Subject: 20-place fixed-angle rotor with lid for our benchtop centrifuge

Hello,

Clinical and food laboratories want to spin 5 mL conical tubes in batches of twenty. We need an interchangeable fixed-angle rotor with an aerosol-tight lid, 1,000 a year.

The tubes are 16.8 mm in diameter and 57 to 60 mm long, with a 30° conical end, a 3 mm tip radius and a 19 mm cap. Filled, each weighs 9.5 g. At the drive's top speed of 13,100 rpm we need at least 19,000 x g at the tip. Allow for 20,000 runs.

The chamber takes a rotor 260 mm across and 130 mm high. One person lifts it in and out, so keep it under 4.5 kg empty, with its lid.

The motor shaft has a 30 mm long taper, 24 mm at its large end and 16° included. Above it stands an M10 x 1.5 stud, ending 64 mm above the large end. Users tighten with our 6 mm hex key to 5 N m. The machine recognises this rotor by four upright magnets, 5 x 15 mm, on a 20 mm radius at 0, 60, 180 and 240°, their lower ends 4 mm above the taper's large end.

The lid must pass the bioseal test of IEC 61010-2-020 and hold back 10 mL of spilled sample during a run. A gloved hand should close or open it in less than half a turn, with no more than 2 N m, and feel that it is shut. Users must be able to take the closed rotor off the shaft and carry it to a safety cabinet.

The chamber is cooled to -9 °C. The rotor is washed with neutral detergent, wiped with 70% ethanol and autoclaved at 121 °C for 20 minutes.

The maker is a precision turning and milling shop. It has no forging press, and balancing and test-spinning must go elsewhere.

Regards

---

**How far out the tubes can go**

At 13,100 rpm the shaft turns at 1,372 rad/s, so 19,000 x g needs the sample 99 mm from the axis. I put it at 109 mm: 0.109 × 1,372² / 9.81 = 20,900 x g. A filled tube then pulls with at most 0.0095 × 1,372² × 0.109 = 1.95 kN. Using the whole 260 mm chamber would raise the spinning stress by 30%, since it grows with radius squared, and the g figure doesn't need it.

The angle follows from the caps. With the tips fixed, tubes at 55° from the axis bring their mouths so far in that twenty 19 mm caps collide. At 30° the mouth circle grows by 11 mm in radius, and the lid and its seal grow with it. At 45° the mouths lie on a 70.5 mm radius and the caps of the longest tubes clear each other by 1.7 mm. The bores are 17.3 mm, 0.5 mm over the tube. Between neighbours there is 2.6 mm of metal across the lead-ins and 5 mm just below. The thinnest wall round a bore is 2.2 mm, on the outside where the bore's cone begins.

A free ring at the body's 114 mm outer radius carries 2,810 × 1,372² × 0.114² = 69 MPa in aluminium. Bores, tubes and the clamp at the hub raise this to an estimated 110 to 125 MPa in the corner under the hub's flange. For 20,000 runs I want no more than a third of yield: in 90 mm plate, about 130 MPa for 7075-T6, but only about 80 MPa for 6061-T6. Steel would make the body 2.8 times as heavy and break the mass limit. So the body is 7075-T6, with rounded corners against fatigue. At 125 MPa only 4% is left, on an estimate, so that corner's stress must be worked out by finite elements before release.

**A steel middle**

The taper and the lid's lock both wear, so they go into a separate hub of hardened 420 stainless steel. Its seat is 0.025 mm larger than the body's bore. That only centres the body: at an estimated 90 MPa the bore grows by 90/71,000 × 31 = 0.04 mm at speed, and the press is gone. The drive therefore passes through a clamp. A bought M30 x 1.5 thin nut, at 100 N m, pulls the body against the hub's flange with about 100 / (0.18 × 0.030) = 18.5 kN. I estimate that 6 kN remains at top speed in the cold, which still carries 6,000 × 0.15 × 0.017 × 2 = 30.6 N m, against some 2 N m estimated for running up. Tightening by torque can leave a quarter less: 18.5 × 0.75 − 12.5 = 1.4 kN, or 7 N m. The 12.5 kN lost to speed and cold is my estimate and must be worked out too.

The rotor nut is captive in the hub. At 5 N m it pulls with about 5 / (0.2 × 0.010) = 2.5 kN. The taper's 8° side angle is close to the friction angle, so it may stick. The nut therefore rises 7.5 mm against a snap ring with three turns still on the stud, and jacks the rotor off.

**Closing in a quarter turn**

Latches at the rim lose at once: 20 g at 85 mm pulls outward with 3.2 kN. A 1.5 mm screw thread needs three turns for 4.5 mm of travel. I use three pins in the knob and three spiral grooves of 18 mm lead on the hub, which fall by the same 4.5 mm in 90°. Near the end each pin passes under a 0.35 mm hump, and the lid seal then springs it up into a pocket. That is the click, and it needs no extra spring. A dot on the knob and three on the bevel of the body's rim show how to set the lid down. A free ring at the rim's 87.5 mm carries 2,810 × 1,372² × 0.0875² = 40 MPa; a round dot 0.5 mm deep at most doubles this, which stays well under 130 MPa.

An O-ring at the rim would need about 1 N/mm, or 530 N round the mouth. The lead alone turns that into 530 × 0.018 / 2π = 1.5 N m, and friction at the knob takes it past 2 N m. A silicone lip bent by 0.9 mm presses with an estimated 40 to 70 N. Spin throws it harder against its seat. Its tip is 1.8 mm thick, so that it can't easily fold out through the 0.7 mm gap between lid and rim.

The knob turns in the lid on a PTFE washer, so the lid and its seal can stop turning when the lip touches. A threaded ring holds the lid on the knob; a split clip could open under spin.

**Keeping the leak in, and the key out of it**

The chamber is a ring round the hub. The lip closes its rim, one O-ring seals knob to hub, another seals knob to lid, and a red silicone ring closes the joint in the floor. The middle stays open to the air, so the hex key reaches the nut through a 16.5 mm hole in the locked knob.

At speed a spill stands against the bowl's wall. I undercut this to 84 mm radius below a throat of 82 mm. The undercut holds π × (84² − 82²) × 25 mm³ = 26 mL before liquid reaches the throat.

If someone autoclaves the rotor locked, the lip should vent at an estimated 0.6 bar, 0.9 at most. At 0.9 bar each pin carries about 650 N. The steel over a pin's pocket is only 1.25 mm thick, because the next groove passes above it. With 8 mm of that rib working, the bending stress is 650 × 1.5 / (8 × 1.25² / 6) = 470 MPa. Soft steel or 6061 aluminium would yield; hardened 420, with a yield strength above about 1,300 MPa, doesn't.

**Making and assembling 1,000 a year**

There is no forging press, and 1,000 a year suits bar and billet. The body is turned bowl first, then its bores are cut on an indexing angle plate, so their mouths share a cone square to the drill. The hub is turned, its spirals are cut, and it is hardened before its taper, seat, core and column are ground true to each other. Lid, knob, rotor nut, knob nut, pins, coding ring and PTFE washer are turned. The silicone parts are compression moulded, and a coating firm puts parylene on the lip seal. I buy the hub nut, the rotor nut's washer, the snap ring, O-rings and samarium-cobalt magnets.

The hub is pressed into the body from above and its nut tightened from below. The coding ring, with its magnets potted in, screws up against that nut and jams it; the rotor stands on this ring. The red ring, washer, rotor nut and snap ring follow from above. The body has 2 mm of spare metal in its hollow for the balancing firm to remove. Test-spinning has to go outside as well. For the lid, the pins are pressed into the knob, then come O-rings, washer, lid, knob nut and lip seal.

**Against the email**

- Twenty tubes: met, in 17.3 mm bores with a 30° cone and a 3 mm tip radius. The shortest stand only 3.5 mm proud and must be drawn by the cap, the price of the deep seat.
- 19,000 x g: met, 20,900.
- Size: met, 228.5 mm across and 113.5 mm high with the lid, against 260 and 130.
- Mass: met, about 3.6 kg against 4.5.
- Shaft, key and magnet code: met. The socket is 24 mm wide, 30 mm long and 2 × 8 = 16° included, the nut takes 12 mm of the stud and has a 6.1 mm hexagon, and the magnets stand at the given radius and angles, 6 − 2 = 4 mm above the taper's large end.
- Less than half a turn: met if the lid is set down by its dots. It takes 90° from the grooves' mouths, but a lid set down blindly can land its pins high on the spirals and take up to about 200°. With the knob's dot at the nearest one on the rim, the pins are 135° from their pockets; a hand that is 30° out then still closes it in 135 + 30 = 165°.
- Felt when shut: to be tested, since the click rests on the lip's force.
- 2 N m: missed at worst. Greased, I estimate 1.3 to close and 1.6 to open; after a run that warms the rotor by 20 K, about 3.2 to open. A bare lip that runs dry would need as much without the warming, and more with it, so the lip is coated with parylene, which slides without grease. Before release the lid also needs a vent with a membrane filter, to let out the warmed air; the model still lacks it. Its size, place and fixing have to be worked out: it must let out 20 / 293 = 7% of the chamber's air, hold under spin and in the autoclave, and pass the bioseal test too. The torque must then be measured warm and dry, also on lips that have been autoclaved.
- Closed rotor off the shaft: met. The 15 mm nut rises into the knob's 16.5 mm hole, and lifting by the knob draws the pins into their pockets.
- 10 mL spill: met in volume, 26 mL.
- Bioseal test: to be tested, along with every lip force above.
- -9 °C and 121 °C: materials chosen for it, to be tested. The lid should be unlocked in the autoclave, and I expect the lip to last about 50 cycles.
- Detergent and ethanol: met, since anodised aluminium, stainless steel, silicone, EPDM and PTFE withstand both. Bleach and alkalis attack the anodising.
- 20,000 runs: to be tested.

The lid's two pilots add unbalance: 0.38 kg × 0.05 mm = 19 g mm at worst, or 36 N at top speed. Balance grade G2.5 allows the whole rotor 2.5 / 1,372 × 3,600 = 6.6 g mm. This stays open: either your drive can bear the 19 g mm, which I have to ask you, or the pilots must fit closer.

design.py (build123d, millimetres) builds the pieces and their assembly, and ends with product, the parts list, where each made piece names the folder of its shop programs. Its other words: bodies: what moves as one, the first standing still; joins: how the copies of a body hold; joints: a tree, each at 0 in the pose drawn; after: joints that move first; holds_by: the pair that keeps a setting, or hand, or load; loose: taken away before the rest moves; flexible: thin and springy; stops: copies that meet at the end of a range; order: each copy with the way it comes from, and how far; show: about six seconds of the product at work; prop: only held or worked on; hosted: borne by the machine named in part_of; bends: pressed aside as the other moves; part_of: the larger machine; yearly: how many are made in a year; spec: the ratings, loads, sizes and flows of such a product; turn: leaves its place by turning.

FILE: design.py
"""Fixed-angle centrifuge rotor for twenty 5 mL tubes, with its aerosol-tight quarter-turn lid."""
from math import cos, radians, sin, tan

from build123d import *


EDGE, PLAY, FIT = 0.5, 0.2, 0.05  # broken edges; loose play and the play of a pilot, on the diameter

# Rotor body; heights are above the foot
SKIRT_R, SKIRT_Z, SKIRT_ROUND = 115.5, 26, 3
COLLAR_R, KNEE_Z = 87.5, 73.5
RIM_R, RIM_Z, RIM_BEVEL = 85.2, 108, 4
MOUTH_R, MOUTH_Z, THROAT_R, THROAT_Z = 84.6, 106.3, 82, 102  # the lid seal bears on the mouth's flat floor, and at speed on its wall
WALL_R, WALL_Z = 84, 98.5  # undercut that keeps spilled liquid off the seal
LEDGE_Z, FLOOR_R, FLOOR_Z, BOWL_ROUND = 73.5, 62, 52.5, 3
BASE_R, BASE_Z, FOOT_R, HOLLOW_R, HOLLOW_Z = 107, 22, 98, 78, 33  # conical hollow underneath
LAND_R, LAND_H = 60, 2  # spare metal in the hollow, to balance by
TICKS, TICK_R, TICK_L, TICK_ROUND, TICK_DEPTH = 4, 45.5, 8, 2, 0.3

# Tube bores: the standard hole for 5 mL conical tubes of 16.8 mm
PLACES, FIRST_PLACE, PITCH_R, PITCH_Z, TILT = 20, 81, 70.5, 65, 45
BORE_D, BORE_LEAD = 17.3, 0.6
BORE_DEPTH, CONE_TOP, CONE_ANGLE, TIP_ROUND = 53.5, 33.5, 15, 3  # conical seat

# Hub; heights are above the foot
HUB_D, HUB_TOP, CORE_D, SHOULDER_Z, RECESS_D, RECESS_DEPTH, POCKET_D = 30, 84, 24.7, 80, 22, 2.5, 19
RIB_D, PILOT_Z = 29.5, 72  # the column tapers a little over the ribs, so that a tilted lid slips on
POCKET_Z = 52.5  # floor under the rotor nut
SEAT_D, PRESS = 31, 0.025  # ground seat: it only centres the body, whose bore it stretches with 45 MPa
FLANGE_D, FLANGE_H = 37.3, 2.5  # sunk under the red ring
STUB_D, STUB_PITCH, STUB_Z, RUN_OUT_D, RUN_OUT_W = 30, 1.5, 2, 27.7, 3
HUB_NUT_AF, HUB_NUT_H = 46, 12  # at 100 N m it clamps the body to the flange with 18 kN, which carries the drive
TAPER_D, TAPER_ANGLE, TAPER_L, FUNNEL_ANGLE, PASSAGE_D = 24, 8, 30, 30, 11  # socket for the motor shaft; a funnel steers its stud

# Quick lock: three right-hand spiral grooves, each ending in a detent behind a hump
PINS, LOCK_AT, LOCK_TURN, LEAD, GROOVE_W, ROOT_D = 3, -86, 90, 18, 4.15, 25
DETENT_D, DETENT_RISE, EXIT_ANGLE, EXIT_L = 4, 0.6, 20, 1.2  # the exit flank leads over a hump of 0.35
TRIM_D, TRIM_FROM, TRIM_TO, TRIM_Z = 16, 87, 106, 77.5  # tapered start of each rib
NOSE_AT, NOSE_ANGLE, NOSE_D, NOSE_L = 80, 35, 3, 3.5  # its underside slopes up to the tip, to catch a pin that comes in high
PIN_D, PIN_L, PIN_TIP, PIN_TIP_R = 3.5, 6.8, 0.2, 12.8
SHANK_D, SHANK_L, PIN_PRESS, PIN_HEAD_D, PIN_HEAD_H = 5, 3.7, 0.015, 6.3, 0.8
DOT_TURN, DOT_ROUND, DOT_DEPTH = 135, 2, 0.5  # the knob's dot meets one of the rim's when the pins are this far from their pockets

# Rotor nut, captive in the hub
NUT_D, NUT_H, NUT_ROUND, KEY_AF, KEY_DEPTH, KEY_MOUTH = 15, 31.5, 1, 6.1, 6, 7.2  # socket for a 6 mm hex key
NUT_FLANGE_D, NUT_FLANGE_H, NUT_LIFT = 18.6, 3, 7.5  # with three turns left on the stud it meets its retainer and jacks the hub off the taper
THREAD_D, THREAD_PITCH, THREAD_L, TAP_DRILL_L, STUD_IN = 10, 1.5, 15, 19.5, 12  # for the motor shaft's M10 stud
WASHER_D, WASHER_BORE, WASHER_H = 18, 10.5, 1.6
CLIP_D, CLIP_W, CLIP_H, CLIP_GAP, CLIP_GROOVE_W = 20, 1.75, 1.2, 4, 1.3  # retainer: an inside snap ring, which spin presses into its groove

# Red ring that marks an aerosol-tight rotor and seals its floor; the coding ring, on which the rotor stands, jams the hub nut
RED_D, CODING_D = 37.5, 54
RED_BORE = 33.2
RED_H, RED_BEAD = 2, 0.2  # a bead on each side is squeezed between hub and body
MAGNET_D, MAGNET_H, MAGNET_R, MAGNET_ANGLES = 5, 15, 20, (0, 60, 180, 240)  # rotor code in balanced pairs, potted, and shut in by the hub nut

# Lid and knob; heights are above the end of the knob's neck
LID_X, LID_Y = 180, -128
LOCKED_Z, CARRY_Z = 62, 130  # the neck's end above the rotor's foot when locked, and while the lid is carried over
LID_R, LID_EDGE_Z, LID_EDGE_H = 84.8, 48.2, 1.5
LID_BREAK = 0.2  # on the edges underneath that a glove or the seal meets
CROWN_R, CREST_R, CREST_Z, CREST_ROUND = 58, 46, 50.5, 16
DISH_R, DISH_Z, DISH_ROUND = 28.5, 33.5, 8
LID_WALL, BOSS_D, BOSS_Z, CEILING_Z, CEILING_ROUND, SPIGOT_R, LIP_R, LIP_H = 2.5, 48, 6.8, 45.5, 3, 75, 80, 2.5  # underside
KNOB_D, KNOB_TOP = 47.5, 51.5
LOBES, FLUTE_R, FLUTE_ROOT_R, FLUTE_ROUND, FLUTE_LEDGE = 8, 30, 21, 3, 1
CUP_D, CUP_DEPTH, WELL_D, WELL_DEPTH, KEYHOLE_D = 39.5, 8, 25, 20, 16.5
SLIP_D, SLIP_BORE, SLIP_H = 49, 40.6, 1
LID_BORE, NECK_D = 40, 39.9  # the anodising takes half of this play
SOCKET_Z, SOCKET_LEAD, SOCKET_LEAD_L, DOME_Z = 18.6, 2, 3.5, 26  # the socket is piloted on the hub's column
PIN_Z = 11.5  # the lid's boss covers the pins' heads and keeps them in
RING_NUT_H, RING_NUT_AF, FLAT_H = 6.5, 46, 3.4  # keeps the lid on the knob; a closed ring, which spin can't open
NECK_THREAD_D, NECK_PITCH, RELIEF_D, RELIEF_W = 38, 1, 36.6, 2

# Lid seal, as fitted: a foot in the lid's groove, and a lip that the rotor's mouth bends up by 0.9
SEAL_R, SEAL_H, KNEE_R, KNEE_BACK, SEAL_TIP_R, SEAL_TIP_H, SEAL_DROP = 77.5, 2, 81, 0.2, 83.8, 1.8, 1.5  # a blunt tip, which spin can't fold over the rim
SEAL_STRETCH = 0.8  # it is moulded so much smaller in radius, to hug the groove

# Greased O-rings in the knob
CORD, GLAND_W, SQUEEZE = 1.5, 2, 0.15
HUB_SEAL_Z = 20.4  # meets only the hub's smooth core above the ribs, for the last 2 mm
NECK_SEAL_Z = 17  # above the pin holes

# The user's 5 mL conical tubes, as a balanced pair
TUBE_D, TUBE_L, TUBE_WALL, CAP_D, CAP_H, LOADED = 16.8, 59, 1, 19, 3, (6, 16)

NUT_Z = POCKET_Z + WASHER_H
RETAINER_Z = NUT_Z + NUT_FLANGE_H + NUT_LIFT
RED_Z = FLOOR_Z - RED_H
TICK_Z = FLOOR_Z + TICK_ROUND - TICK_DEPTH
DOT_LIFT = (DOT_ROUND - DOT_DEPTH) / ((COLLAR_R - RIM_R) ** 2 + RIM_BEVEL ** 2) ** 0.5  # square to the rim's bevel
DOT_R, DOT_Z = (RIM_R + COLLAR_R) / 2 + RIM_BEVEL * DOT_LIFT, RIM_Z - RIM_BEVEL / 2 + (COLLAR_R - RIM_R) * DOT_LIFT
FLANGE_Z, SEAT_Z, CODING_H = RED_Z - FLANGE_H, HOLLOW_Z + 1, HOLLOW_Z - HUB_NUT_H
COLUMN_R, SEAT_R, TRIM_R = (HUB_D - FIT) / 2, (SEAT_D + PRESS) / 2, (ROOT_D + TRIM_D + FIT) / 2
TAPER_TOP_R, TAPER_Z = TAPER_D / 2 - TAPER_L * tan(radians(TAPER_ANGLE)), STUB_Z + TAPER_L
KNOB_Z = DISH_Z + SLIP_H
SEAL_TOP = LID_EDGE_Z - LID_EDGE_H
LIP_Z = SEAL_TOP - SEAL_H - LIP_H
HUB_GLAND_D = CORE_D + 2 * CORD * (1 - SQUEEZE)
NECK_GLAND_D = LID_BORE - 2 * CORD * (1 - SQUEEZE)
TIP_R = BORE_D / 2 - (BORE_DEPTH - CONE_TOP) * tan(radians(CONE_ANGLE))
DETENT_TOP = LOCKED_Z + PIN_Z + PIN_D / 2  # the seal holds each pin up against it
GROOVE_Z = DETENT_TOP - DETENT_RISE - GROOVE_W  # lower flank at the groove's end
PIN_ANGLES = [LOCK_AT + i * 360 / PINS for i in range(PINS)]
PLACE_ANGLES = [FIRST_PLACE - i * 360 / PLACES for i in range(PLACES)]


def turned(corners):
    """A half section revolved about Z; each corner is (r, z), or (r, z, radius) if it is rounded."""
    with BuildPart() as solid:
        with BuildSketch(Plane.XZ) as section:
            Polygon(*[c[:2] for c in corners], align=None)
            for r, z, radius in (c for c in corners if len(c) == 3):
                fillet(section.vertices().sort_by_distance((r, z, 0))[0], radius)
        revolve(axis=Axis.Z)
    return solid.part


def ring(outer, bore, height, z=0):
    with BuildPart() as flat:
        with BuildSketch(Plane.XY.offset(z)):
            Circle(outer / 2)
            Circle(bore / 2, mode=Mode.SUBTRACT)
        extrude(amount=height)
    return flat.part


def drilled(d, depth, point=140):
    """A blind hole from z = 0 upward, ending in the drill's point."""
    return turned([(0, 0), (d / 2, 0), (d / 2, depth), (0, depth + d / 2 / tan(radians(point / 2)))])


def bore_place(angle):
    """The mouth of a tube bore; its z points out of the bore."""
    return Rot(0, 0, angle) * Pos(PITCH_R, 0, PITCH_Z) * Rot(0, -TILT, 0)


def pin_place(angle):
    """The head of a locking pin in the knob; its z points at the knob's axis."""
    return Rot(0, 0, angle) * Pos(PIN_TIP_R + PIN_L, 0, PIN_Z) * Rot(0, -90, 0)


BODY_OUTSIDE = [(RIM_R, RIM_Z), (COLLAR_R, RIM_Z - RIM_BEVEL, 2), (COLLAR_R, KNEE_Z, 4),
                (SKIRT_R, SKIRT_Z, SKIRT_ROUND), (BASE_R, BASE_Z, 5)]
BODY_MOUTH = [(MOUTH_R, RIM_Z, 0.2), (MOUTH_R, MOUTH_Z, 0.4), (THROAT_R, MOUTH_Z, 0.3), (THROAT_R, THROAT_Z)]
BODY_WALL = [(WALL_R, WALL_Z, BOWL_ROUND), (WALL_R, LEDGE_Z, BOWL_ROUND)]
BODY_BOWL = [(PITCH_R + LEDGE_Z - PITCH_Z, LEDGE_Z, 1), (FLOOR_R, PITCH_Z - PITCH_R + FLOOR_R, 1),  # square to the bores
             (FLOOR_R, FLOOR_Z, BOWL_ROUND)]
BODY_SEAT = [(RED_D / 2, FLOOR_Z, 0.2), (RED_D / 2, FLANGE_Z, 0.4), (SEAT_D / 2 + EDGE, FLANGE_Z), (SEAT_D / 2, FLANGE_Z - 1), (SEAT_D / 2, HOLLOW_Z + EDGE)]
BODY_HOLLOW = [(SEAT_D / 2 + EDGE, HOLLOW_Z), (LAND_R - 2 * LAND_H, HOLLOW_Z, 5), (LAND_R, HOLLOW_Z - LAND_H, 5),
               (HOLLOW_R, HOLLOW_Z - LAND_H, 10), (FOOT_R, BASE_Z, 5)]


def make_rotor_body():
    bore = turned([(0, 1), (BORE_D / 2 + BORE_LEAD + 1, 1), (BORE_D / 2, -BORE_LEAD), (BORE_D / 2, -CONE_TOP),
                   (TIP_R, -BORE_DEPTH, TIP_ROUND), (0, -BORE_DEPTH)])
    with BuildPart() as tick:
        with BuildSketch():
            SlotCenterToCenter(TICK_L, 2 * TICK_ROUND)
            split(bisect_by=Plane.ZX)
        revolve(axis=Axis.X)
    with BuildPart() as body:
        add(turned(BODY_MOUTH + BODY_WALL + BODY_BOWL + BODY_SEAT + BODY_HOLLOW + BODY_OUTSIDE[::-1]))
        with Locations(*map(bore_place, PLACE_ANGLES)):
            add(bore, mode=Mode.SUBTRACT)
        with Locations((0, 0, TICK_Z)), PolarLocations(TICK_R, TICKS, FIRST_PLACE):  # at every fifth place, to load it evenly
            add(tick.part, mode=Mode.SUBTRACT)
        with Locations((0, 0, DOT_Z)), PolarLocations(DOT_R, PINS, DOT_TURN):  # on the rim's bevel, in sight beside the lid
            Sphere(DOT_ROUND, mode=Mode.SUBTRACT)
    return body.part


HUB_CORE = [(CORE_D / 2 - 0.3, HUB_TOP), (CORE_D / 2, HUB_TOP - 0.7), (CORE_D / 2, SHOULDER_Z)]
HUB_COLUMN = [(RIB_D / 2 - EDGE, SHOULDER_Z), (RIB_D / 2, SHOULDER_Z - 1), (COLUMN_R, PILOT_Z), (COLUMN_R, FLOOR_Z, 0.4)]
HUB_FLANGE = [(RED_BORE / 2, FLOOR_Z, 0.2), (RED_BORE / 2, RED_Z, 0.4), (FLANGE_D / 2, RED_Z, 0.2), (FLANGE_D / 2, FLANGE_Z, EDGE)]
HUB_LOWER = [(SEAT_R, FLANGE_Z, 0.4), (SEAT_R, SEAT_Z + 1.5), (STUB_D / 2, SEAT_Z), (STUB_D / 2, STUB_Z + 1), (STUB_D / 2 - 1, STUB_Z)]
HUB_TAPER = [(TAPER_D / 2, STUB_Z, 1), (TAPER_TOP_R, TAPER_Z),
             (PASSAGE_D / 2, TAPER_Z + (TAPER_TOP_R - PASSAGE_D / 2) / tan(radians(FUNNEL_ANGLE)))]
HUB_POCKET = [(RECESS_D / 2, HUB_TOP, 0.2), (RECESS_D / 2, HUB_TOP - RECESS_DEPTH), (POCKET_D / 2, HUB_TOP - RECESS_DEPTH, 0.2),
              (POCKET_D / 2, POCKET_Z), (PASSAGE_D / 2, POCKET_Z)]
NOSE = Pos(0, SHOULDER_Z - PLAY) * Rot(0, 0, NOSE_ANGLE) * Pos(EDGE - NOSE_L / 2, -NOSE_D / 2)  # the slot under a rib's tip, seen from the side


def spiral():
    """One groove of the quick lock, from its end on +X up through the shoulder."""
    with BuildPart() as groove:
        with BuildLine() as path:
            Helix(LEAD, SHOULDER_Z + 1 - GROOVE_Z, HUB_D / 2, center=(0, 0, GROOVE_Z))
        with BuildSketch(Plane.XZ):
            with Locations((CORE_D / 2, GROOVE_Z)):
                Rectangle(4, GROOVE_W, align=Align.MIN)
        sweep(path=path.line, is_frenet=True)
        Cylinder(ROOT_D / 2, 2 * (HUB_TOP + GROOVE_W), mode=Mode.SUBTRACT)
    return groove.part


def make_hub():
    with BuildPart() as cuts:
        with BuildSketch(Plane.YZ.offset(ROOT_D / 2)):  # detent: where its exit flank meets the groove's upper flank stands the hump
            with Locations((0, (DETENT_TOP + GROOVE_Z) / 2)):
                SlotOverall(DETENT_TOP - GROOVE_Z, DETENT_D, rotation=90)
            with Locations((0, DETENT_TOP - DETENT_D / 2)):
                Rectangle(EXIT_L, DETENT_D / 2, rotation=-EXIT_ANGLE, align=Align.MIN)
        extrude(amount=DETENT_D)
        with BuildSketch(Plane.YZ.rotated((0, 0, NOSE_AT)).offset(ROOT_D / 2 + FIT)):
            with Locations(NOSE):
                SlotCenterToCenter(NOSE_L, NOSE_D)
        extrude(amount=DETENT_D)
        with BuildSketch(Plane.XY.offset(TRIM_Z)):  # here the pin lifts out
            SlotArc(CenterArc((0, 0), TRIM_R, TRIM_FROM, TRIM_TO - TRIM_FROM, mode=Mode.PRIVATE), TRIM_D)
        extrude(amount=HUB_TOP - TRIM_Z)
    groove = spiral()
    with BuildPart() as hub:
        add(turned(HUB_CORE + HUB_COLUMN + HUB_FLANGE + HUB_LOWER + HUB_TAPER + HUB_POCKET[::-1]))
        add(ring(FLANGE_D, RUN_OUT_D, RUN_OUT_W, SEAT_Z - RUN_OUT_W), mode=Mode.SUBTRACT)
        add(ring(CLIP_D, NUT_D, CLIP_GROOVE_W, RETAINER_Z + CLIP_H - CLIP_GROOVE_W), mode=Mode.SUBTRACT)
        with PolarLocations(0, PINS, LOCK_AT):
            add(groove, mode=Mode.SUBTRACT)
            add(cuts.part, mode=Mode.SUBTRACT)
    return hub.part


NUT_OUTSIDE = [(NUT_D / 2, NUT_H, NUT_ROUND), (NUT_D / 2, NUT_FLANGE_H, 0.4), (NUT_FLANGE_D / 2, NUT_FLANGE_H, 0.2), (NUT_FLANGE_D / 2, 0)]


def make_rotor_nut():
    with BuildPart() as nut:
        add(turned([(0, NUT_H), *NUT_OUTSIDE, (0, 0)]))
        add(drilled(THREAD_D - THREAD_PITCH, TAP_DRILL_L), mode=Mode.SUBTRACT)
        Cylinder(THREAD_D / 2, 2 * THREAD_L, mode=Mode.SUBTRACT)
        with Locations(Pos(0, 0, NUT_H) * Rot(180, 0, 0)):  # pilot, with room for the chips
            add(drilled(KEY_AF, KEY_DEPTH + 1), mode=Mode.SUBTRACT)
            add(turned([(0, 0), (KEY_MOUTH / 2, 0), (0, KEY_MOUTH / 2)]), mode=Mode.SUBTRACT)
        with BuildSketch(Plane.XY.offset(NUT_H)):
            RegularPolygon(KEY_AF / 2, 6, major_radius=False)
        extrude(amount=-KEY_DEPTH, mode=Mode.SUBTRACT)
    return nut.part


def make_nut_retainer():
    with BuildPart() as clip:
        add(ring(CLIP_D, CLIP_D - 2 * CLIP_W, CLIP_H))
        Box(CLIP_D, CLIP_GAP, 2 * CLIP_H, align=(Align.MIN, Align.CENTER, Align.CENTER), mode=Mode.SUBTRACT)
    return clip.part


def make_hub_nut():
    with BuildPart() as nut:
        with BuildSketch():
            RegularPolygon(HUB_NUT_AF / 2, 6, major_radius=False)
            Circle(STUB_D / 2, mode=Mode.SUBTRACT)
        extrude(amount=HUB_NUT_H)
    return nut.part


def make_red_ring():
    inner, outer = RED_BORE / 2, RED_D / 2
    return turned([(inner + EDGE, 0), (outer - EDGE, 0), (outer + RED_BEAD, RED_H / 2), (outer, RED_H), (inner, RED_H), (inner - RED_BEAD, RED_H / 2)])


def make_coding_ring():
    with BuildPart() as foot:
        add(ring(CODING_D, STUB_D, CODING_H))
        chamfer(foot.edges().filter_by(GeomType.CIRCLE), EDGE)
        with BuildSketch(Plane.XY.offset(CODING_H)):
            with Locations(*[Rot(0, 0, a) * Pos(MAGNET_R, 0) for a in MAGNET_ANGLES]):
                Circle((MAGNET_D + PLAY) / 2)
        extrude(amount=-MAGNET_H - PLAY, mode=Mode.SUBTRACT)
    return foot.part


LID_BORE_R, UNDER_Z = LID_BORE / 2, DISH_Z - LID_WALL
LID_CROWN = [(CROWN_R, CREST_Z, 100), (LID_R, LID_EDGE_Z, 0.8)]
LID_DISH = [(CREST_R, CREST_Z, CREST_ROUND), (DISH_R, DISH_Z, DISH_ROUND),
            (LID_BORE_R + EDGE, DISH_Z), (LID_BORE_R, DISH_Z - 1.5), (LID_BORE_R, BOSS_Z)]
LID_UNDER = [(BOSS_D / 2, BOSS_Z, 1), (BOSS_D / 2, UNDER_Z, 2), (DISH_R + 1, UNDER_Z, DISH_ROUND),
             (DISH_R + 1 + CEILING_Z - UNDER_Z, CEILING_Z, CEILING_ROUND), (SPIGOT_R, CEILING_Z, CEILING_ROUND),
             (SPIGOT_R, LIP_Z + LID_BREAK), (SPIGOT_R + LID_BREAK, LIP_Z)]
LID_GROOVE = [(LIP_R, LIP_Z, EDGE), (LIP_R, LIP_Z + LIP_H - LID_BREAK), (LIP_R - LID_BREAK, LIP_Z + LIP_H), (SEAL_R, LIP_Z + LIP_H),
              (SEAL_R, SEAL_TOP), (LID_R - LID_BREAK, SEAL_TOP), (LID_R, SEAL_TOP + LID_BREAK)]


def make_lid():
    return turned(LID_CROWN[::-1] + LID_DISH + LID_UNDER + LID_GROOVE)


SEAL_SECTION = [(r - SEAL_STRETCH, *rest) for r, *rest in [
    (SEAL_R, 0, 0.4), (KNEE_R + KNEE_BACK, 0, 1), (SEAL_TIP_R, SEAL_TIP_H - SEAL_H - SEAL_DROP, 0.4),
    (SEAL_TIP_R, -SEAL_H - SEAL_DROP, 0.3), (KNEE_R, -SEAL_H, EDGE), (SEAL_R, -SEAL_H, 0.4)]]


def make_lid_seal():
    """Silicone, 60 Shore A, as moulded; a coat of parylene lets it slide without grease. Its lip presses with 40 to 70 N, harder at speed, and lifts as a relief at 0.6 bar."""
    return turned(SEAL_SECTION)


SOCKET_R, DOME_R = HUB_D / 2, (CORE_D + PLAY) / 2
KNOB_CUP = [(CUP_D / 2, KNOB_TOP, 0.3), (CUP_D / 2, KNOB_TOP - CUP_DEPTH, 1.5), (WELL_D / 2, KNOB_TOP - CUP_DEPTH, EDGE),
            (WELL_D / 2, KNOB_TOP - WELL_DEPTH, 2), (KEYHOLE_D / 2, KNOB_TOP - WELL_DEPTH, EDGE)]
KNOB_SOCKET = [(SOCKET_R + SOCKET_LEAD, 0), (SOCKET_R, SOCKET_LEAD_L, 3), (SOCKET_R, SOCKET_Z, 0.4), (DOME_R, SOCKET_Z, 0.4),
               (DOME_R, DOME_Z, EDGE), (KEYHOLE_D / 2, DOME_Z)]
KNOB_OUTSIDE = [(RELIEF_D / 2, 0), (NECK_THREAD_D / 2, 0.7), (NECK_THREAD_D / 2, RING_NUT_H), (NECK_D / 2, RING_NUT_H, 0.2),
                (NECK_D / 2, KNOB_Z), (KNOB_D / 2, KNOB_Z), (KNOB_D / 2, KNOB_TOP, EDGE)]


def make_knob():
    flute = turned([(0, KNOB_TOP), (FLUTE_R, KNOB_TOP), (FLUTE_R, KNOB_Z + FLUTE_LEDGE, FLUTE_ROUND), (0, KNOB_Z + FLUTE_LEDGE)])
    with BuildPart() as knob:
        add(turned(KNOB_OUTSIDE + KNOB_CUP + KNOB_SOCKET[::-1]))
        add(ring(KNOB_D, NECK_GLAND_D, GLAND_W, NECK_SEAL_Z - GLAND_W / 2), mode=Mode.SUBTRACT)
        add(ring(KNOB_D, RELIEF_D, RELIEF_W, RING_NUT_H - RELIEF_W), mode=Mode.SUBTRACT)
        add(ring(HUB_GLAND_D, CORE_D, GLAND_W, HUB_SEAL_Z - GLAND_W / 2), mode=Mode.SUBTRACT)
        with PolarLocations(FLUTE_ROOT_R + FLUTE_R, LOBES, 180 / LOBES):
            add(flute, mode=Mode.SUBTRACT)
        with Locations(((CUP_D + KNOB_D) / 4, 0, KNOB_TOP + DOT_ROUND - DOT_DEPTH)):  # dot on top of a lobe
            Sphere(DOT_ROUND, mode=Mode.SUBTRACT)
        with Locations(*map(pin_place, PIN_ANGLES)):
            Cylinder(SHANK_D / 2, 2 * PIN_L, mode=Mode.SUBTRACT)
            Cylinder((PIN_HEAD_D + PLAY) / 2, 2 * PIN_HEAD_H, mode=Mode.SUBTRACT)
    return knob.part


def make_knob_nut():
    with BuildPart() as nut:
        add(ring(BOSS_D, NECK_THREAD_D, RING_NUT_H))
        chamfer(nut.edges().filter_by(GeomType.CIRCLE).group_by(SortBy.RADIUS)[-1], EDGE)
        with PolarLocations(RING_NUT_AF / 2, 2):
            Box(BOSS_D, BOSS_D, 2 * FLAT_H, align=(Align.MIN, Align.CENTER, Align.CENTER), mode=Mode.SUBTRACT)
    return nut.part


SHANK_R, SHANK_END = (SHANK_D + PIN_PRESS) / 2, PIN_HEAD_H + SHANK_L
PIN_OUTSIDE = [(PIN_D / 2 - PIN_TIP, PIN_L), (PIN_D / 2, PIN_L - PIN_TIP), (PIN_D / 2, SHANK_END), (SHANK_R - PIN_TIP, SHANK_END),
               (SHANK_R, SHANK_END - PIN_TIP), (SHANK_R, PIN_HEAD_H), (PIN_HEAD_D / 2, PIN_HEAD_H), (PIN_HEAD_D / 2, 0)]


def make_locking_pin():
    return turned([(0, PIN_L), *PIN_OUTSIDE, (0, 0)])


def make_slip_washer():
    return ring(SLIP_D, SLIP_BORE, SLIP_H)


def make_tube():
    """A capped tube with its tip seated; the origin is the mouth of its bore."""
    top, inner_r, floor = TUBE_L - BORE_DEPTH, TUBE_D / 2 - TUBE_WALL, TUBE_WALL - BORE_DEPTH
    shoulder = -CONE_TOP - (BORE_D - TUBE_D) / 2 / tan(radians(CONE_ANGLE))
    with BuildPart() as tube:
        add(turned([(0, top), (CAP_D / 2, top, EDGE), (CAP_D / 2, top - CAP_H), (TUBE_D / 2, top - CAP_H), (TUBE_D / 2, shoulder),
                    (TIP_R, -BORE_DEPTH, TIP_ROUND), (0, -BORE_DEPTH)]))
        add(turned([(0, top - TUBE_WALL), (inner_r, top - TUBE_WALL), (inner_r, shoulder),
                    (TIP_R - TUBE_WALL, floor, TIP_ROUND - TUBE_WALL), (0, floor)]), mode=Mode.SUBTRACT)
    return tube.part


TUBE_PLACES = [bore_place(PLACE_ANGLES[n - 1]) for n in LOADED]
ON_BENCH = Pos(LID_X, LID_Y, 0) * Rot(0, 0, 180)

if __name__ == "__main__":
    pin, tube, magnet = make_locking_pin(), make_tube(), Solid.make_cylinder(MAGNET_D / 2, MAGNET_H)
    assembly = Compound(children=[
        Location() * make_rotor_body(),  # Rotor body-1
        Location() * make_hub(),  # Hub-1
        Pos(0, 0, CODING_H) * make_hub_nut(),  # Hub nut-1
        Pos(0, 0, RED_Z) * make_red_ring(),  # Red ring-1
        Location() * make_coding_ring(),  # Coding ring-1
        *[Rot(0, 0, a) * Pos(MAGNET_R, 0, CODING_H - MAGNET_H) * magnet for a in MAGNET_ANGLES],  # Magnet
        Pos(0, 0, POCKET_Z) * ring(WASHER_D, WASHER_BORE, WASHER_H),  # Nut washer-1
        Pos(0, 0, NUT_Z) * make_rotor_nut(),  # Rotor nut-1
        Pos(0, 0, RETAINER_Z) * make_nut_retainer(),  # Nut retainer-1
        ON_BENCH * make_lid(),  # Lid-1
        ON_BENCH * Pos(0, 0, SEAL_TOP) * make_lid_seal(),  # Lid seal-1
        ON_BENCH * make_knob(),  # Knob-1
        *[ON_BENCH * pin_place(a) * pin for a in PIN_ANGLES],  # Locking pin
        ON_BENCH * Pos(0, 0, DISH_Z) * make_slip_washer(),  # Slip washer-1
        ON_BENCH * Pos(0, 0, HUB_SEAL_Z) * Torus((HUB_GLAND_D - CORD) / 2, CORD / 2),  # Hub seal-1
        ON_BENCH * Pos(0, 0, NECK_SEAL_Z) * Torus((NECK_GLAND_D + CORD) / 2, CORD / 2),  # Neck seal-1
        ON_BENCH * make_knob_nut(),  # Knob nut-1
        *[place * tube for place in TUBE_PLACES],  # Tube
    ])

UP, DOWN = [0, 0, 1], [0, 0, -1]
PIN_COPIES = [f"Locking pin-{i + 1}" for i in range(PINS)]
MAGNET_COPIES = [f"Magnet-{i + 1}" for i in range(len(MAGNET_ANGLES))]
TUBE_AXES = [Plane(place).z_dir for place in TUBE_PLACES]
TUBE_TRAVEL, NUT_TURN = BORE_DEPTH + 2, 360 * NUT_LIFT / THREAD_PITCH
SET_DOWN = TAPER_L - STUD_IN + NUT_LIFT  # the raised nut rests on the stud, three turns short of the taper's seat
ENTRY_Z = SHOULDER_Z + PIN_D / 2 - PIN_Z + PLAY  # pins just above the ramps
LANDED_Z, HUMP_Z, HUMP_TURN = LOCKED_Z + 3.5, LOCKED_Z - 0.4, 5  # pins on the ramps; pins under the humps
KNOB_GRIP = [LID_X + KNOB_D / 2, LID_Y, KNOB_TOP - CUP_DEPTH]
NUT_GRIP = [KEY_AF / 2, 0, NUT_Z + NUT_H]
TUBE_GRIP = (TUBE_PLACES[1] * Pos(0, 0, TUBE_L - BORE_DEPTH - CAP_H / 2)).position
LID_WEIGHT, ROTOR_WEIGHT = 3.7, 31  # newtons
NUT_FORCES = [["Rotor nut-1", "Nut washer-1"], "thread and taper of the motor shaft, turned with a hex key"]
LOCK_FORCES = [["Lid seal-1", "Rotor body-1"], ["Hub seal-1", "Hub-1"], ["Neck seal-1", "Lid-1"], ["Knob-1", "Slip washer-1"],
               "greased pins that draw the lid down the spirals and under the humps", "air shut in the chamber"]

product = {
    "name": "20-place fixed-angle centrifuge rotor with quick-lock lid",
    "yearly": 1000,
    "part_of": "benchtop centrifuge",
    "pieces": {
        "Rotor body": {"folder": "rotor_body", "material": "aluminium 7075-T6", "finish": "black anodised aluminium"},
        "Hub": {"folder": "hub", "material": "stainless steel 420", "finish": "stainless steel",
                "threads": [{"male": True, "d": STUB_D, "pitch": STUB_PITCH, "from": [0, 0, STUB_Z], "to": [0, 0, SEAT_Z - RUN_OUT_W]}]},
        "Hub nut": {"bought": "thin nut DIN 936 M30x1.5, A2", "material": "stainless steel 304", "finish": "stainless steel",
                    "threads": [{"male": False, "d": STUB_D, "pitch": STUB_PITCH, "from": [0, 0, 0], "to": [0, 0, HUB_NUT_H]}]},
        "Red ring": {"folder": "red_ring", "material": "silicone", "finish": "red rubber"},
        "Coding ring": {"folder": "coding_ring", "material": "aluminium 6061-T6", "finish": "black anodised aluminium",
                        "threads": [{"male": False, "d": STUB_D, "pitch": STUB_PITCH, "from": [0, 0, 0], "to": [0, 0, CODING_H]}]},
        "Magnet": {"bought": "MAGNET 5x15", "material": "samarium-cobalt Sm2Co17, for 300 C"},
        "Nut washer": {"bought": "small washer ISO 7092, 10.5 x 18 x 1.6", "material": "stainless steel 304"},
        "Rotor nut": {"folder": "rotor_nut", "material": "stainless steel 303", "finish": "stainless steel",
                      "threads": [{"male": False, "d": THREAD_D, "pitch": THREAD_PITCH, "from": [0, 0, 0], "to": [0, 0, THREAD_L]}]},
        "Nut retainer": {"bought": "snap ring for bore 19 x 1.2, stainless", "material": "stainless spring steel 301",
                         "finish": "stainless steel", "flexible": True},
        "Lid": {"folder": "lid", "material": "aluminium 7075-T6", "finish": "black anodised aluminium"},
        "Lid seal": {"folder": "lid_seal", "material": "silicone", "finish": "red rubber"},
        "Knob": {"folder": "knob", "material": "aluminium 6061-T6", "finish": "red anodised aluminium",
                 "threads": [{"male": True, "d": NECK_THREAD_D, "pitch": NECK_PITCH, "from": [0, 0, 0], "to": [0, 0, RING_NUT_H - RELIEF_W]}]},
        "Knob nut": {"folder": "knob_nut", "material": "aluminium 6061-T6", "finish": "black anodised aluminium",
                     "threads": [{"male": False, "d": NECK_THREAD_D, "pitch": NECK_PITCH, "from": [0, 0, 0], "to": [0, 0, RING_NUT_H]}]},
        "Locking pin": {"folder": "locking_pin", "material": "stainless steel 420", "finish": "stainless steel"},
        "Slip washer": {"folder": "slip_washer", "material": "PTFE", "finish": "white plastic"},
        "Hub seal": {"bought": "ORING 24.5x1.5", "material": "rubber EPDM"},
        "Neck seal": {"bought": "ORING 37x1.5", "material": "rubber EPDM"},
        "Tube": {"bought": "5 mL conical tube 16.8 x 59, filled", "material": "PP medical", "finish": "clear", "grams": 9.5, "prop": True},
    },
    "bodies": {
        "rotor": ["Rotor body-1"],
        "nut": ["Rotor nut-1"],
        "lid": ["Lid-1", "Lid seal-1", "Slip washer-1"],
        "knob": ["Knob-1", *PIN_COPIES, "Hub seal-1", "Neck seal-1", "Knob nut-1"],
        "tube 1": ["Tube-1"],
        "tube 2": ["Tube-2"],
    },
    "joins": [
        ["Hub-1", "Rotor body-1", "press"], ["Red ring-1", "Rotor body-1", "press"], ["Red ring-1", "Hub-1", "press"],
        ["Nut retainer-1", "Hub-1", "snap"], *[[m, "Coding ring-1", "glue"] for m in MAGNET_COPIES], *[[p, "Knob-1", "press"] for p in PIN_COPIES],
    ],
    "joints": [
        # The nut's travel in the hub; on the shaft it takes three more turns, which move the whole rotor along the taper
        {"name": "tie-down", "type": "screw", "on": "rotor", "moves": "nut", "at": [0, 0, NUT_Z], "axis": UP,
         "pitch": THREAD_PITCH, "range": [0, NUT_TURN], "hosted": True},
        {"name": "lid", "type": "turn-slide", "on": "rotor", "moves": "lid", "at": [LID_X / 2, LID_Y / 2, 0], "axis": UP,
         "range": {"slide": [0, CARRY_Z], "turn": [0, 180]}, "after": {"lid.slide": CARRY_Z}, "loose": True},
        {"name": "lock", "type": "hinge", "on": "lid", "moves": "knob", "at": [LID_X, LID_Y, NECK_SEAL_Z], "axis": UP,
         "holds_by": ["Neck seal-1", "Lid-1"], "after": {"tube 1": 0, "tube 2": 0, "lid.turn": 180, "lid.slide": ENTRY_Z}},
        *[{"name": f"tube {i + 1}", "type": "slide", "on": "rotor", "moves": f"tube {i + 1}", "at": place.position,
           "axis": TUBE_AXES[i], "range": [0, TUBE_TRAVEL], "loose": True} for i, place in enumerate(TUBE_PLACES)],
    ],
    "stops": [
        {"joint": "tie-down", "at": 0, "between": ["Rotor nut-1", "Nut washer-1"]},
        {"joint": "tie-down", "at": NUT_TURN, "between": ["Rotor nut-1", "Nut retainer-1"]},
    ],
    "bends": [["Lid seal-1", "Rotor body-1"]],
    # Each rotor is balanced to G2.5, on the land in its hollow and on its throat, and test-spun; the shop has no machine for either
    "order": [
        {"put": ["Rotor body-1"]},
        {"put": ["Hub-1"], "from": UP, "travel": 110},
        {"put": ["Hub nut-1"], "from": DOWN, "travel": 35},
        {"group": "foot", "steps": [{"put": ["Coding ring-1"]}, {"put": MAGNET_COPIES, "from": UP, "travel": 20}]},
        {"put": ["@foot"], "from": DOWN, "travel": 30},
        *[{"put": [copy], "from": UP, "travel": 60} for copy in ("Red ring-1", "Nut washer-1", "Rotor nut-1", "Nut retainer-1")],
        *[{"put": [f"Tube-{i + 1}"], "from": axis, "travel": 80} for i, axis in enumerate(TUBE_AXES)],
        {"group": "lid", "steps": [
            {"put": ["Knob-1"]},
            *[{"put": [p], "from": [-cos(radians(a)), -sin(radians(a)), 0], "travel": 15} for p, a in zip(PIN_COPIES, PIN_ANGLES)],
            *[{"put": [copy], "from": DOWN, "travel": 55}
              for copy in ("Hub seal-1", "Slip washer-1", "Neck seal-1", "Lid-1", "Knob nut-1", "Lid seal-1")]]},
        {"put": ["@lid"], "from": UP, "travel": CARRY_Z},
    ],
    "show": [
        {"move": {"tube 1": TUBE_TRAVEL, "tube 2": TUBE_TRAVEL, "tie-down": 360}, "seconds": 0.7},
        {"move": {"tube 1": 0, "tube 2": 0, "tie-down": 0}, "seconds": 0.8},
        {"move": {"lid.slide": CARRY_Z, "lock": LOCK_TURN}, "seconds": 0.8},
        {"move": {"lid.turn": 180}, "seconds": 1},
        {"move": {"lid.slide": LANDED_Z}, "seconds": 0.8},
        {"move": {"lid.slide": HUMP_Z, "lock": HUMP_TURN}, "seconds": 1.3},
        {"move": {"lock": 0}, "seconds": 0.2},
        {"move": {"lid.slide": LOCKED_Z}, "seconds": 0.4},
    ],
    "spec": {
        "rpm": 13100, "rcf": 20913, "range_c": [-9, 121], "grams": 3600,
        "mates": [["Rotor body-1", "tube 5 hole"]],
        "wetted": ["Tube-1", "Rotor body-1", "Hub-1", "Red ring-1", "Lid-1", "Knob-1", "Knob nut-1", "Locking pin-1",
                   "Lid seal-1", "Hub seal-1", "Neck seal-1"],
        "meets": ["water", "ethanol", "autoclave"],
        "loads": [{"joint": "lock", "newton_metres": 3}, {"joint": "tie-down", "newton_metres": 5}],
        "acts": [
            {"act": "seat the rotor", "mate": "motor shaft", "from": 0, "to": SET_DOWN, "grip": "Rotor body-1", "at": [SKIRT_R - SKIRT_ROUND, 0, SKIRT_Z],
             "by": ["its weight, until the nut rests on the stud"], "curve": [[0, -ROTOR_WEIGHT], [SET_DOWN - 1, -ROTOR_WEIGHT], [SET_DOWN, 0]], "source": "worked"},
            {"act": "rotor fix", "joint": "tie-down", "from": NUT_TURN, "to": 0, "grip": "Rotor nut-1", "at": NUT_GRIP, "hold": "Rotor body-1",
             "by": NUT_FORCES, "curve": [[NUT_TURN, 30], [40, 50], [0, 5000]], "source": "worked"},
            {"act": "tube into hole", "joint": "tube 2", "from": TUBE_TRAVEL, "to": 0, "grip": "Tube-2", "at": TUBE_GRIP, "hold": "Rotor body-1",
             "by": [["Tube-2", "Rotor body-1"]], "curve": [[TUBE_TRAVEL, -0.05], [0, -0.05]], "source": "worked"},
            {"act": "lift", "joint": "lid.slide", "from": 0, "to": CARRY_Z, "grip": "Knob-1", "at": KNOB_GRIP,
             "by": [], "curve": [[0, LID_WEIGHT], [CARRY_Z, LID_WEIGHT]], "source": "worked"},
            {"act": "lower the lid onto the hub", "joint": "lid.slide", "from": CARRY_Z, "to": LANDED_Z, "grip": "Knob-1", "at": KNOB_GRIP,
             "by": [], "curve": [[CARRY_Z, -LID_WEIGHT], [LANDED_Z, -LID_WEIGHT]], "source": "worked"},
            {"act": "rotor lid lock", "joint": "lock", "from": LOCK_TURN, "to": 0, "grip": "Knob-1", "at": KNOB_GRIP, "hold": "Rotor body-1",
             "by": LOCK_FORCES, "curve": [[LOCK_TURN, 0], [50, 0], [45, 130], [30, 330], [7, 1300], [HUMP_TURN, 900], [1, 170], [0, 2000]], "source": "worked"},
            {"act": "rotor lid unlock", "joint": "lock", "from": 0, "to": LOCK_TURN, "grip": "Knob-1", "at": KNOB_GRIP, "hold": "Rotor body-1",
             "by": LOCK_FORCES, "curve": [[0, 1200], [3, 1600], [HUMP_TURN, 900], [7, 450], [30, 330], [50, 30], [LOCK_TURN, 20]], "source": "worked"},
            {"act": "draw the lid off the hub", "joint": "lid.slide", "from": LANDED_Z, "to": CARRY_Z, "grip": "Knob-1", "at": KNOB_GRIP,
             "by": [], "curve": [[LANDED_Z, LID_WEIGHT], [CARRY_Z, LID_WEIGHT]], "source": "worked"},
            {"act": "tube from hole", "joint": "tube 2", "from": 0, "to": TUBE_TRAVEL, "grip": "Tube-2", "at": TUBE_GRIP, "hold": "Rotor body-1",
             "by": [["Tube-2", "Rotor body-1"]], "curve": [[0, 0.09], [TUBE_TRAVEL, 0.07]], "source": "worked"},
            {"act": "rotor release", "joint": "tie-down", "from": 0, "to": NUT_TURN, "grip": "Rotor nut-1", "at": NUT_GRIP, "hold": "Rotor body-1",
             "by": NUT_FORCES, "curve": [[0, 4000], [40, 50], [NUT_TURN - 20, 30], [NUT_TURN, 1500]], "source": "worked"},
        ],
    },
}
